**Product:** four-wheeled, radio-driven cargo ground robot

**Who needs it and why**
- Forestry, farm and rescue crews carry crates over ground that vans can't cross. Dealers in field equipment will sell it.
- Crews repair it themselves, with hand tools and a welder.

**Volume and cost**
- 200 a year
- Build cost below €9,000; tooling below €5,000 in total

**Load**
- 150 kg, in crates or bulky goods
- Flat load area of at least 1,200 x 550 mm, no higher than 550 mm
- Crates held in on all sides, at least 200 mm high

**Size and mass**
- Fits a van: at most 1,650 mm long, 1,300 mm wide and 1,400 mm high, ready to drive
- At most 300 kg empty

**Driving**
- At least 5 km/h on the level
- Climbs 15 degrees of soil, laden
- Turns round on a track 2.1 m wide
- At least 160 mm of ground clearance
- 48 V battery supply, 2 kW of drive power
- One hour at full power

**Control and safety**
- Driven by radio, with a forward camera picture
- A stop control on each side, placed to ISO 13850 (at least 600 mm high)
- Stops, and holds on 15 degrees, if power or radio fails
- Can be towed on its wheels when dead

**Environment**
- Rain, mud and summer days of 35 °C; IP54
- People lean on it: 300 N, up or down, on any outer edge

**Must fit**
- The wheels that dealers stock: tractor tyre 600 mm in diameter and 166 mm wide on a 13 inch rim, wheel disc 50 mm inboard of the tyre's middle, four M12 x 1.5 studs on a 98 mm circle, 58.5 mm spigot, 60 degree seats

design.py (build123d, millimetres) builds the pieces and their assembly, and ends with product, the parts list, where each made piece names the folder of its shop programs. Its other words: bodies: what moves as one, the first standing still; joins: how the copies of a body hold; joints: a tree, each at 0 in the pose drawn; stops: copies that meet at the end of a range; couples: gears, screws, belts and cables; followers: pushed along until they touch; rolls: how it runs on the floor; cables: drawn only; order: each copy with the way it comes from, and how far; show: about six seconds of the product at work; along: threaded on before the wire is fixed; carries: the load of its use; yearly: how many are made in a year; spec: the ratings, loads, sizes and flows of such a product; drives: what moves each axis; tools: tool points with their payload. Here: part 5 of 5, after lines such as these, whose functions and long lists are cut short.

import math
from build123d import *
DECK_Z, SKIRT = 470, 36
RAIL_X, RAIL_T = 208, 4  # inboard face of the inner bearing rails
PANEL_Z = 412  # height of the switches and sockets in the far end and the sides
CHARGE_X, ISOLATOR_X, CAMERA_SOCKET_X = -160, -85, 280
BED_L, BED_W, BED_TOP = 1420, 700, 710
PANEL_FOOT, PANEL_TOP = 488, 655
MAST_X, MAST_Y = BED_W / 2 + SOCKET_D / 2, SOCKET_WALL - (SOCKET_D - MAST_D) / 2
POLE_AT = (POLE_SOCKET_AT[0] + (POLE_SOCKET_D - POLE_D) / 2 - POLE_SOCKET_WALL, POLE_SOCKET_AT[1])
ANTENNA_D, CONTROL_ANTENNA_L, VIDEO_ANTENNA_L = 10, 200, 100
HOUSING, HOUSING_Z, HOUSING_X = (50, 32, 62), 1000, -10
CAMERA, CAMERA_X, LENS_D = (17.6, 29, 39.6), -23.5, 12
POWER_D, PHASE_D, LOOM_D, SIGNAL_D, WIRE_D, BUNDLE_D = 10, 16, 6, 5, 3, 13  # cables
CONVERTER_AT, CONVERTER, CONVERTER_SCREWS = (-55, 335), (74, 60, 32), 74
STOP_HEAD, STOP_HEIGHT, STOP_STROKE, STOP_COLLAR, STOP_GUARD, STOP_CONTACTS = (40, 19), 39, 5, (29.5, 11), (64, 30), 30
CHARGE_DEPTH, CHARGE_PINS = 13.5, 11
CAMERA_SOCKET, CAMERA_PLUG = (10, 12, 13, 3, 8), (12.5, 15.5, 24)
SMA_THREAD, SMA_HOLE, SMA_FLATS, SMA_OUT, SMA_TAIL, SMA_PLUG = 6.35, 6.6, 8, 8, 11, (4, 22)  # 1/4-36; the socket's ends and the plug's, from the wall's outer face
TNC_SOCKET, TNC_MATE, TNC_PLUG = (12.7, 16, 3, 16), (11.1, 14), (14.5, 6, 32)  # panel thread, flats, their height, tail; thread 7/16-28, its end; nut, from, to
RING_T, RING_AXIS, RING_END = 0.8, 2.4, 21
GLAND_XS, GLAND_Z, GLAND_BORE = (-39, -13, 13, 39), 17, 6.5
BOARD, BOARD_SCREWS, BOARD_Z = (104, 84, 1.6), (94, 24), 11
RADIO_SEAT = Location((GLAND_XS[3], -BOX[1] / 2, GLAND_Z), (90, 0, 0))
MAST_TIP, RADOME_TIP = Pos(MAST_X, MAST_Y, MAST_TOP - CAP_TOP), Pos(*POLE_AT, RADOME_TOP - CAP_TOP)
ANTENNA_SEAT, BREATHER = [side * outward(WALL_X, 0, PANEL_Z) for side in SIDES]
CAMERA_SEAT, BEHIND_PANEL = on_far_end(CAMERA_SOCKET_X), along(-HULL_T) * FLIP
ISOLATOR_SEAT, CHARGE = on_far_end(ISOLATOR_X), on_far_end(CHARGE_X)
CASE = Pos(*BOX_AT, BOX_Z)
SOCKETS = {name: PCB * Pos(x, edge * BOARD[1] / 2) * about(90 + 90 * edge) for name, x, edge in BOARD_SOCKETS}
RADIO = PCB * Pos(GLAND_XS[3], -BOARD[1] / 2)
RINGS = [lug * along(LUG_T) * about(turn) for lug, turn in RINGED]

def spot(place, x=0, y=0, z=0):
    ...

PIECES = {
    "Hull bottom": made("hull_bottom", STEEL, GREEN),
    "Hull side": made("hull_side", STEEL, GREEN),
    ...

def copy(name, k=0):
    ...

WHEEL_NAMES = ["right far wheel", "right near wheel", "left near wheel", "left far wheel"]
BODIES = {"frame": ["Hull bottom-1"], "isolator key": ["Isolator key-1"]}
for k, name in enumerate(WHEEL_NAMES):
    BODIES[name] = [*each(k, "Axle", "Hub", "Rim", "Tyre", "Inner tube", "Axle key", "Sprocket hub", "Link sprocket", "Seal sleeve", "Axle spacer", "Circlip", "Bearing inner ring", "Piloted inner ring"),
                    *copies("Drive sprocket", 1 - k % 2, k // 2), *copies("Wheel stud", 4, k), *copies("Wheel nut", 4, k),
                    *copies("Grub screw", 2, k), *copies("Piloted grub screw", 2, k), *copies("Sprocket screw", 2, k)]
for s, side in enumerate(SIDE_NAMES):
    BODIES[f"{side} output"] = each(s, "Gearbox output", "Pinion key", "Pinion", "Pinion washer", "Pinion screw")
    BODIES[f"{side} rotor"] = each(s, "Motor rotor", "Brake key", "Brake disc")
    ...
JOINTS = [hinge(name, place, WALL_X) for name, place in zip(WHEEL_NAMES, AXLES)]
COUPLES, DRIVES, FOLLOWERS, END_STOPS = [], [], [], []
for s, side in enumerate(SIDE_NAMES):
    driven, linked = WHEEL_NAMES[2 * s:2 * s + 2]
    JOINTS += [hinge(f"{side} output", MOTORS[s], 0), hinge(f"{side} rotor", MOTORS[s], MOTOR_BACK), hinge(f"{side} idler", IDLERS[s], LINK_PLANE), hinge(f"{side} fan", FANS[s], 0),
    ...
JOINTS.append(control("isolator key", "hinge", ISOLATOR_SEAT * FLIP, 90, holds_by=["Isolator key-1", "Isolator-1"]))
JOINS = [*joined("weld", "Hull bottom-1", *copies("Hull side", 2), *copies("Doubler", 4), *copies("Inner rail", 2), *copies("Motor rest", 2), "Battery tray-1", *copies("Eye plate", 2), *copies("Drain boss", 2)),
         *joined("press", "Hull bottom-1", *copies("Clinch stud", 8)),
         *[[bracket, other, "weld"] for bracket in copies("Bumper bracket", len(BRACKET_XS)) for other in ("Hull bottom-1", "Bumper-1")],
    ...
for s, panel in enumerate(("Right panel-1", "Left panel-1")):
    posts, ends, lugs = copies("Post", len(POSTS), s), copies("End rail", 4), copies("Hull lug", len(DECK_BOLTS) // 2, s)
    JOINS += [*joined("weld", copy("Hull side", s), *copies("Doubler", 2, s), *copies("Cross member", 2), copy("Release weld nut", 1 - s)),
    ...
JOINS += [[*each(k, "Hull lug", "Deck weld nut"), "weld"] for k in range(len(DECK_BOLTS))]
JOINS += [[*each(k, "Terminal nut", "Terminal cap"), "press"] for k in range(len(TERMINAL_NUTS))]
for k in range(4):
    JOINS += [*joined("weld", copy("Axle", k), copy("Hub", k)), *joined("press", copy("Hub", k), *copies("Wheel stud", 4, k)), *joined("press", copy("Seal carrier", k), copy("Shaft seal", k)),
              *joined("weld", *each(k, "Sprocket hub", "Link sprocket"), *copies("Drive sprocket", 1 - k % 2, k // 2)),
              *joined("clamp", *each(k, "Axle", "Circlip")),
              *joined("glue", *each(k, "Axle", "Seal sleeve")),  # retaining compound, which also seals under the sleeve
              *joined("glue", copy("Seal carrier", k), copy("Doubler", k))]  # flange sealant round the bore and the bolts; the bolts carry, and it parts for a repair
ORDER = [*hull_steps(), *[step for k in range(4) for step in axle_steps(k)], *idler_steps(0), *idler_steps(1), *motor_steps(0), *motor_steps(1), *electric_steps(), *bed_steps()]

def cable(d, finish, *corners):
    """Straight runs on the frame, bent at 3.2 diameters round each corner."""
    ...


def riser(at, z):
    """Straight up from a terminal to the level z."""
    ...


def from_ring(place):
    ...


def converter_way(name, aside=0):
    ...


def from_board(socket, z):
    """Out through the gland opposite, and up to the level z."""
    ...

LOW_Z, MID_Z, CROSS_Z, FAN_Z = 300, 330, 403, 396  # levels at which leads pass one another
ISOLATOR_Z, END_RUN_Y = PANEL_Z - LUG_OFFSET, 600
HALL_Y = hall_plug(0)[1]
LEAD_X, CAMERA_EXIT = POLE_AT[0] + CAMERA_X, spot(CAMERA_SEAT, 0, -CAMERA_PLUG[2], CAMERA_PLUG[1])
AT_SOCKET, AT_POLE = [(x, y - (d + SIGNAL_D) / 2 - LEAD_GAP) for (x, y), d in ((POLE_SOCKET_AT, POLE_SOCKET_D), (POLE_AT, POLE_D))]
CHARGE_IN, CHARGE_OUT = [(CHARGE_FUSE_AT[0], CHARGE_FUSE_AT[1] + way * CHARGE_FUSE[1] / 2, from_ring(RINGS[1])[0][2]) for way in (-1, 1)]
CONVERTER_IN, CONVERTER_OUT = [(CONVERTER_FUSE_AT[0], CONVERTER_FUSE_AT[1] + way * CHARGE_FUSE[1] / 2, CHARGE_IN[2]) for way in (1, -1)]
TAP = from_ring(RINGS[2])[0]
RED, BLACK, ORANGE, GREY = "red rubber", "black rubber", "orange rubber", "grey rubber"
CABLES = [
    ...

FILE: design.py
    cable(WIRE_D, RED, CONVERTER_OUT, *riser((CONVERTER_OUT[0], CONVERTER_OUT[1] - RING_END, CONVERTER_OUT[2]), TAP[2]), (*CONVERTER_AT[:1], CONVERTER_OUT[1] - RING_END, TAP[2]), *riser(converter_way("plus"), TAP[2])[::-1]),
    cable(WIRE_D, BLACK, *from_ring(RINGS[0]), (0, *from_ring(RINGS[0])[1][1:]), *riser(converter_way("minus"), from_ring(RINGS[0])[0][2])[::-1]),
    cable(WIRE_D, RED, from_ring(RINGS[1])[0], CHARGE_IN),
    cable(WIRE_D, RED, CHARGE_OUT, *riser((CHARGE_OUT[0], CHARGE_OUT[1] + RING_END, CHARGE_OUT[2]), LOW_Z), spot(CHARGE, CHARGE_PINS / 2, 0, -70), spot(CHARGE, CHARGE_PINS / 2, 0, -CHARGE_DEPTH)),
    cable(WIRE_D, BLACK, *riser(converter_way("charge"), PANEL_Z), (CHARGE_X - CHARGE_PINS / 2, END_RUN_Y, PANEL_Z), spot(CHARGE, -CHARGE_PINS / 2, 0, -CHARGE_DEPTH)),
    cable(1.4, GREY, spot(RADIO, z=GLAND_Z - BOARD_Z - BOARD[2]), spot(CASE * RADIO_SEAT, z=-SMA_TAIL)),
    cable(WIRE_D, BLACK, spot(CASE * RADIO_SEAT, z=SMA_PLUG[1]), *from_board(RADIO, PANEL_Z)[1:], (RAIL_X - 25, HALL_Y, PANEL_Z), (RAIL_X - 25, 0, PANEL_Z), spot(ANTENNA_SEAT, z=-TNC_SOCKET[3])),
    cable(WIRE_D, BLACK, spot(ANTENNA_SEAT, z=TNC_PLUG[2]), *riser(spot(ANTENNA_SEAT, z=TNC_PLUG[2] + 14), DECK_Z), (MAST_X, MAST_Y, PANEL_FOOT + 40), spot(MAST_TIP, z=-CONTROL_ANTENNA_L)),
    cable(SIGNAL_D, BLACK, *from_board(SOCKETS["camera"], PANEL_Z), (CAMERA_SOCKET_X, END_RUN_Y + 40, PANEL_Z), spot(CAMERA_SEAT, z=-CAMERA_SOCKET[1])),
    cable(SIGNAL_D, "white rubber", *riser(CAMERA_EXIT, PANEL_FOOT + 20), *riser((*AT_SOCKET, PANEL_FOOT + 20), PANEL_TOP + 14), (BED_W / 2 + 6, 634, PANEL_TOP + 14), (BED_W / 2 + 6, 644, BED_TOP + 20),
          *riser((*AT_POLE, 815), HOUSING_Z - 35), *riser((LEAD_X, POLE_AT[1] - HOUSING[1] / 4, HOUSING_Z - 10), HOUSING_Z + (HOUSING[2] - CAMERA[2]) / 2)),
    cable(2, BLACK, (LEAD_X + CAMERA[0] / 2, POLE_AT[1], HOUSING_Z + HOUSING[2] / 2), (*POLE_AT, HOUSING_Z + HOUSING[2] / 2), spot(RADOME_TIP, z=-VIDEO_ANTENNA_L)),
]

product = {
    "name": "Four-wheeled cargo ground robot",
    "yearly": 200,
    "pieces": PIECES,
    "bodies": BODIES,
    "joins": JOINS,
    "joints": JOINTS,
    "stops": END_STOPS,
    "couples": COUPLES,
    "followers": FOLLOWERS,
    "drives": DRIVES,
    "rolls": {"along": [0, 1, 0], "wheels": [[name, copy("Tyre", k)] for k, name in enumerate(WHEEL_NAMES)]},
    "tools": [{"on": "Deck-1", "at": [0, 0, DECK_Z], "payload_kg": 150}],
    "carries": [{"on": ["Deck-1"], "newtons": 1500}],
    "cables": CABLES,
    "order": ORDER,
    "show": [{"move": {"roll": 1900}, "seconds": 3}, {"move": {"roll": 0}, "seconds": 3}, {"move": {"right stop button": STOP_STROKE}, "seconds": 0.5}],
    "spec": {"grams": 243000, "volts": 48, "watts": 2000, "ip": 54, "mates": [["Hub-1", "PCD 98"]]},
}
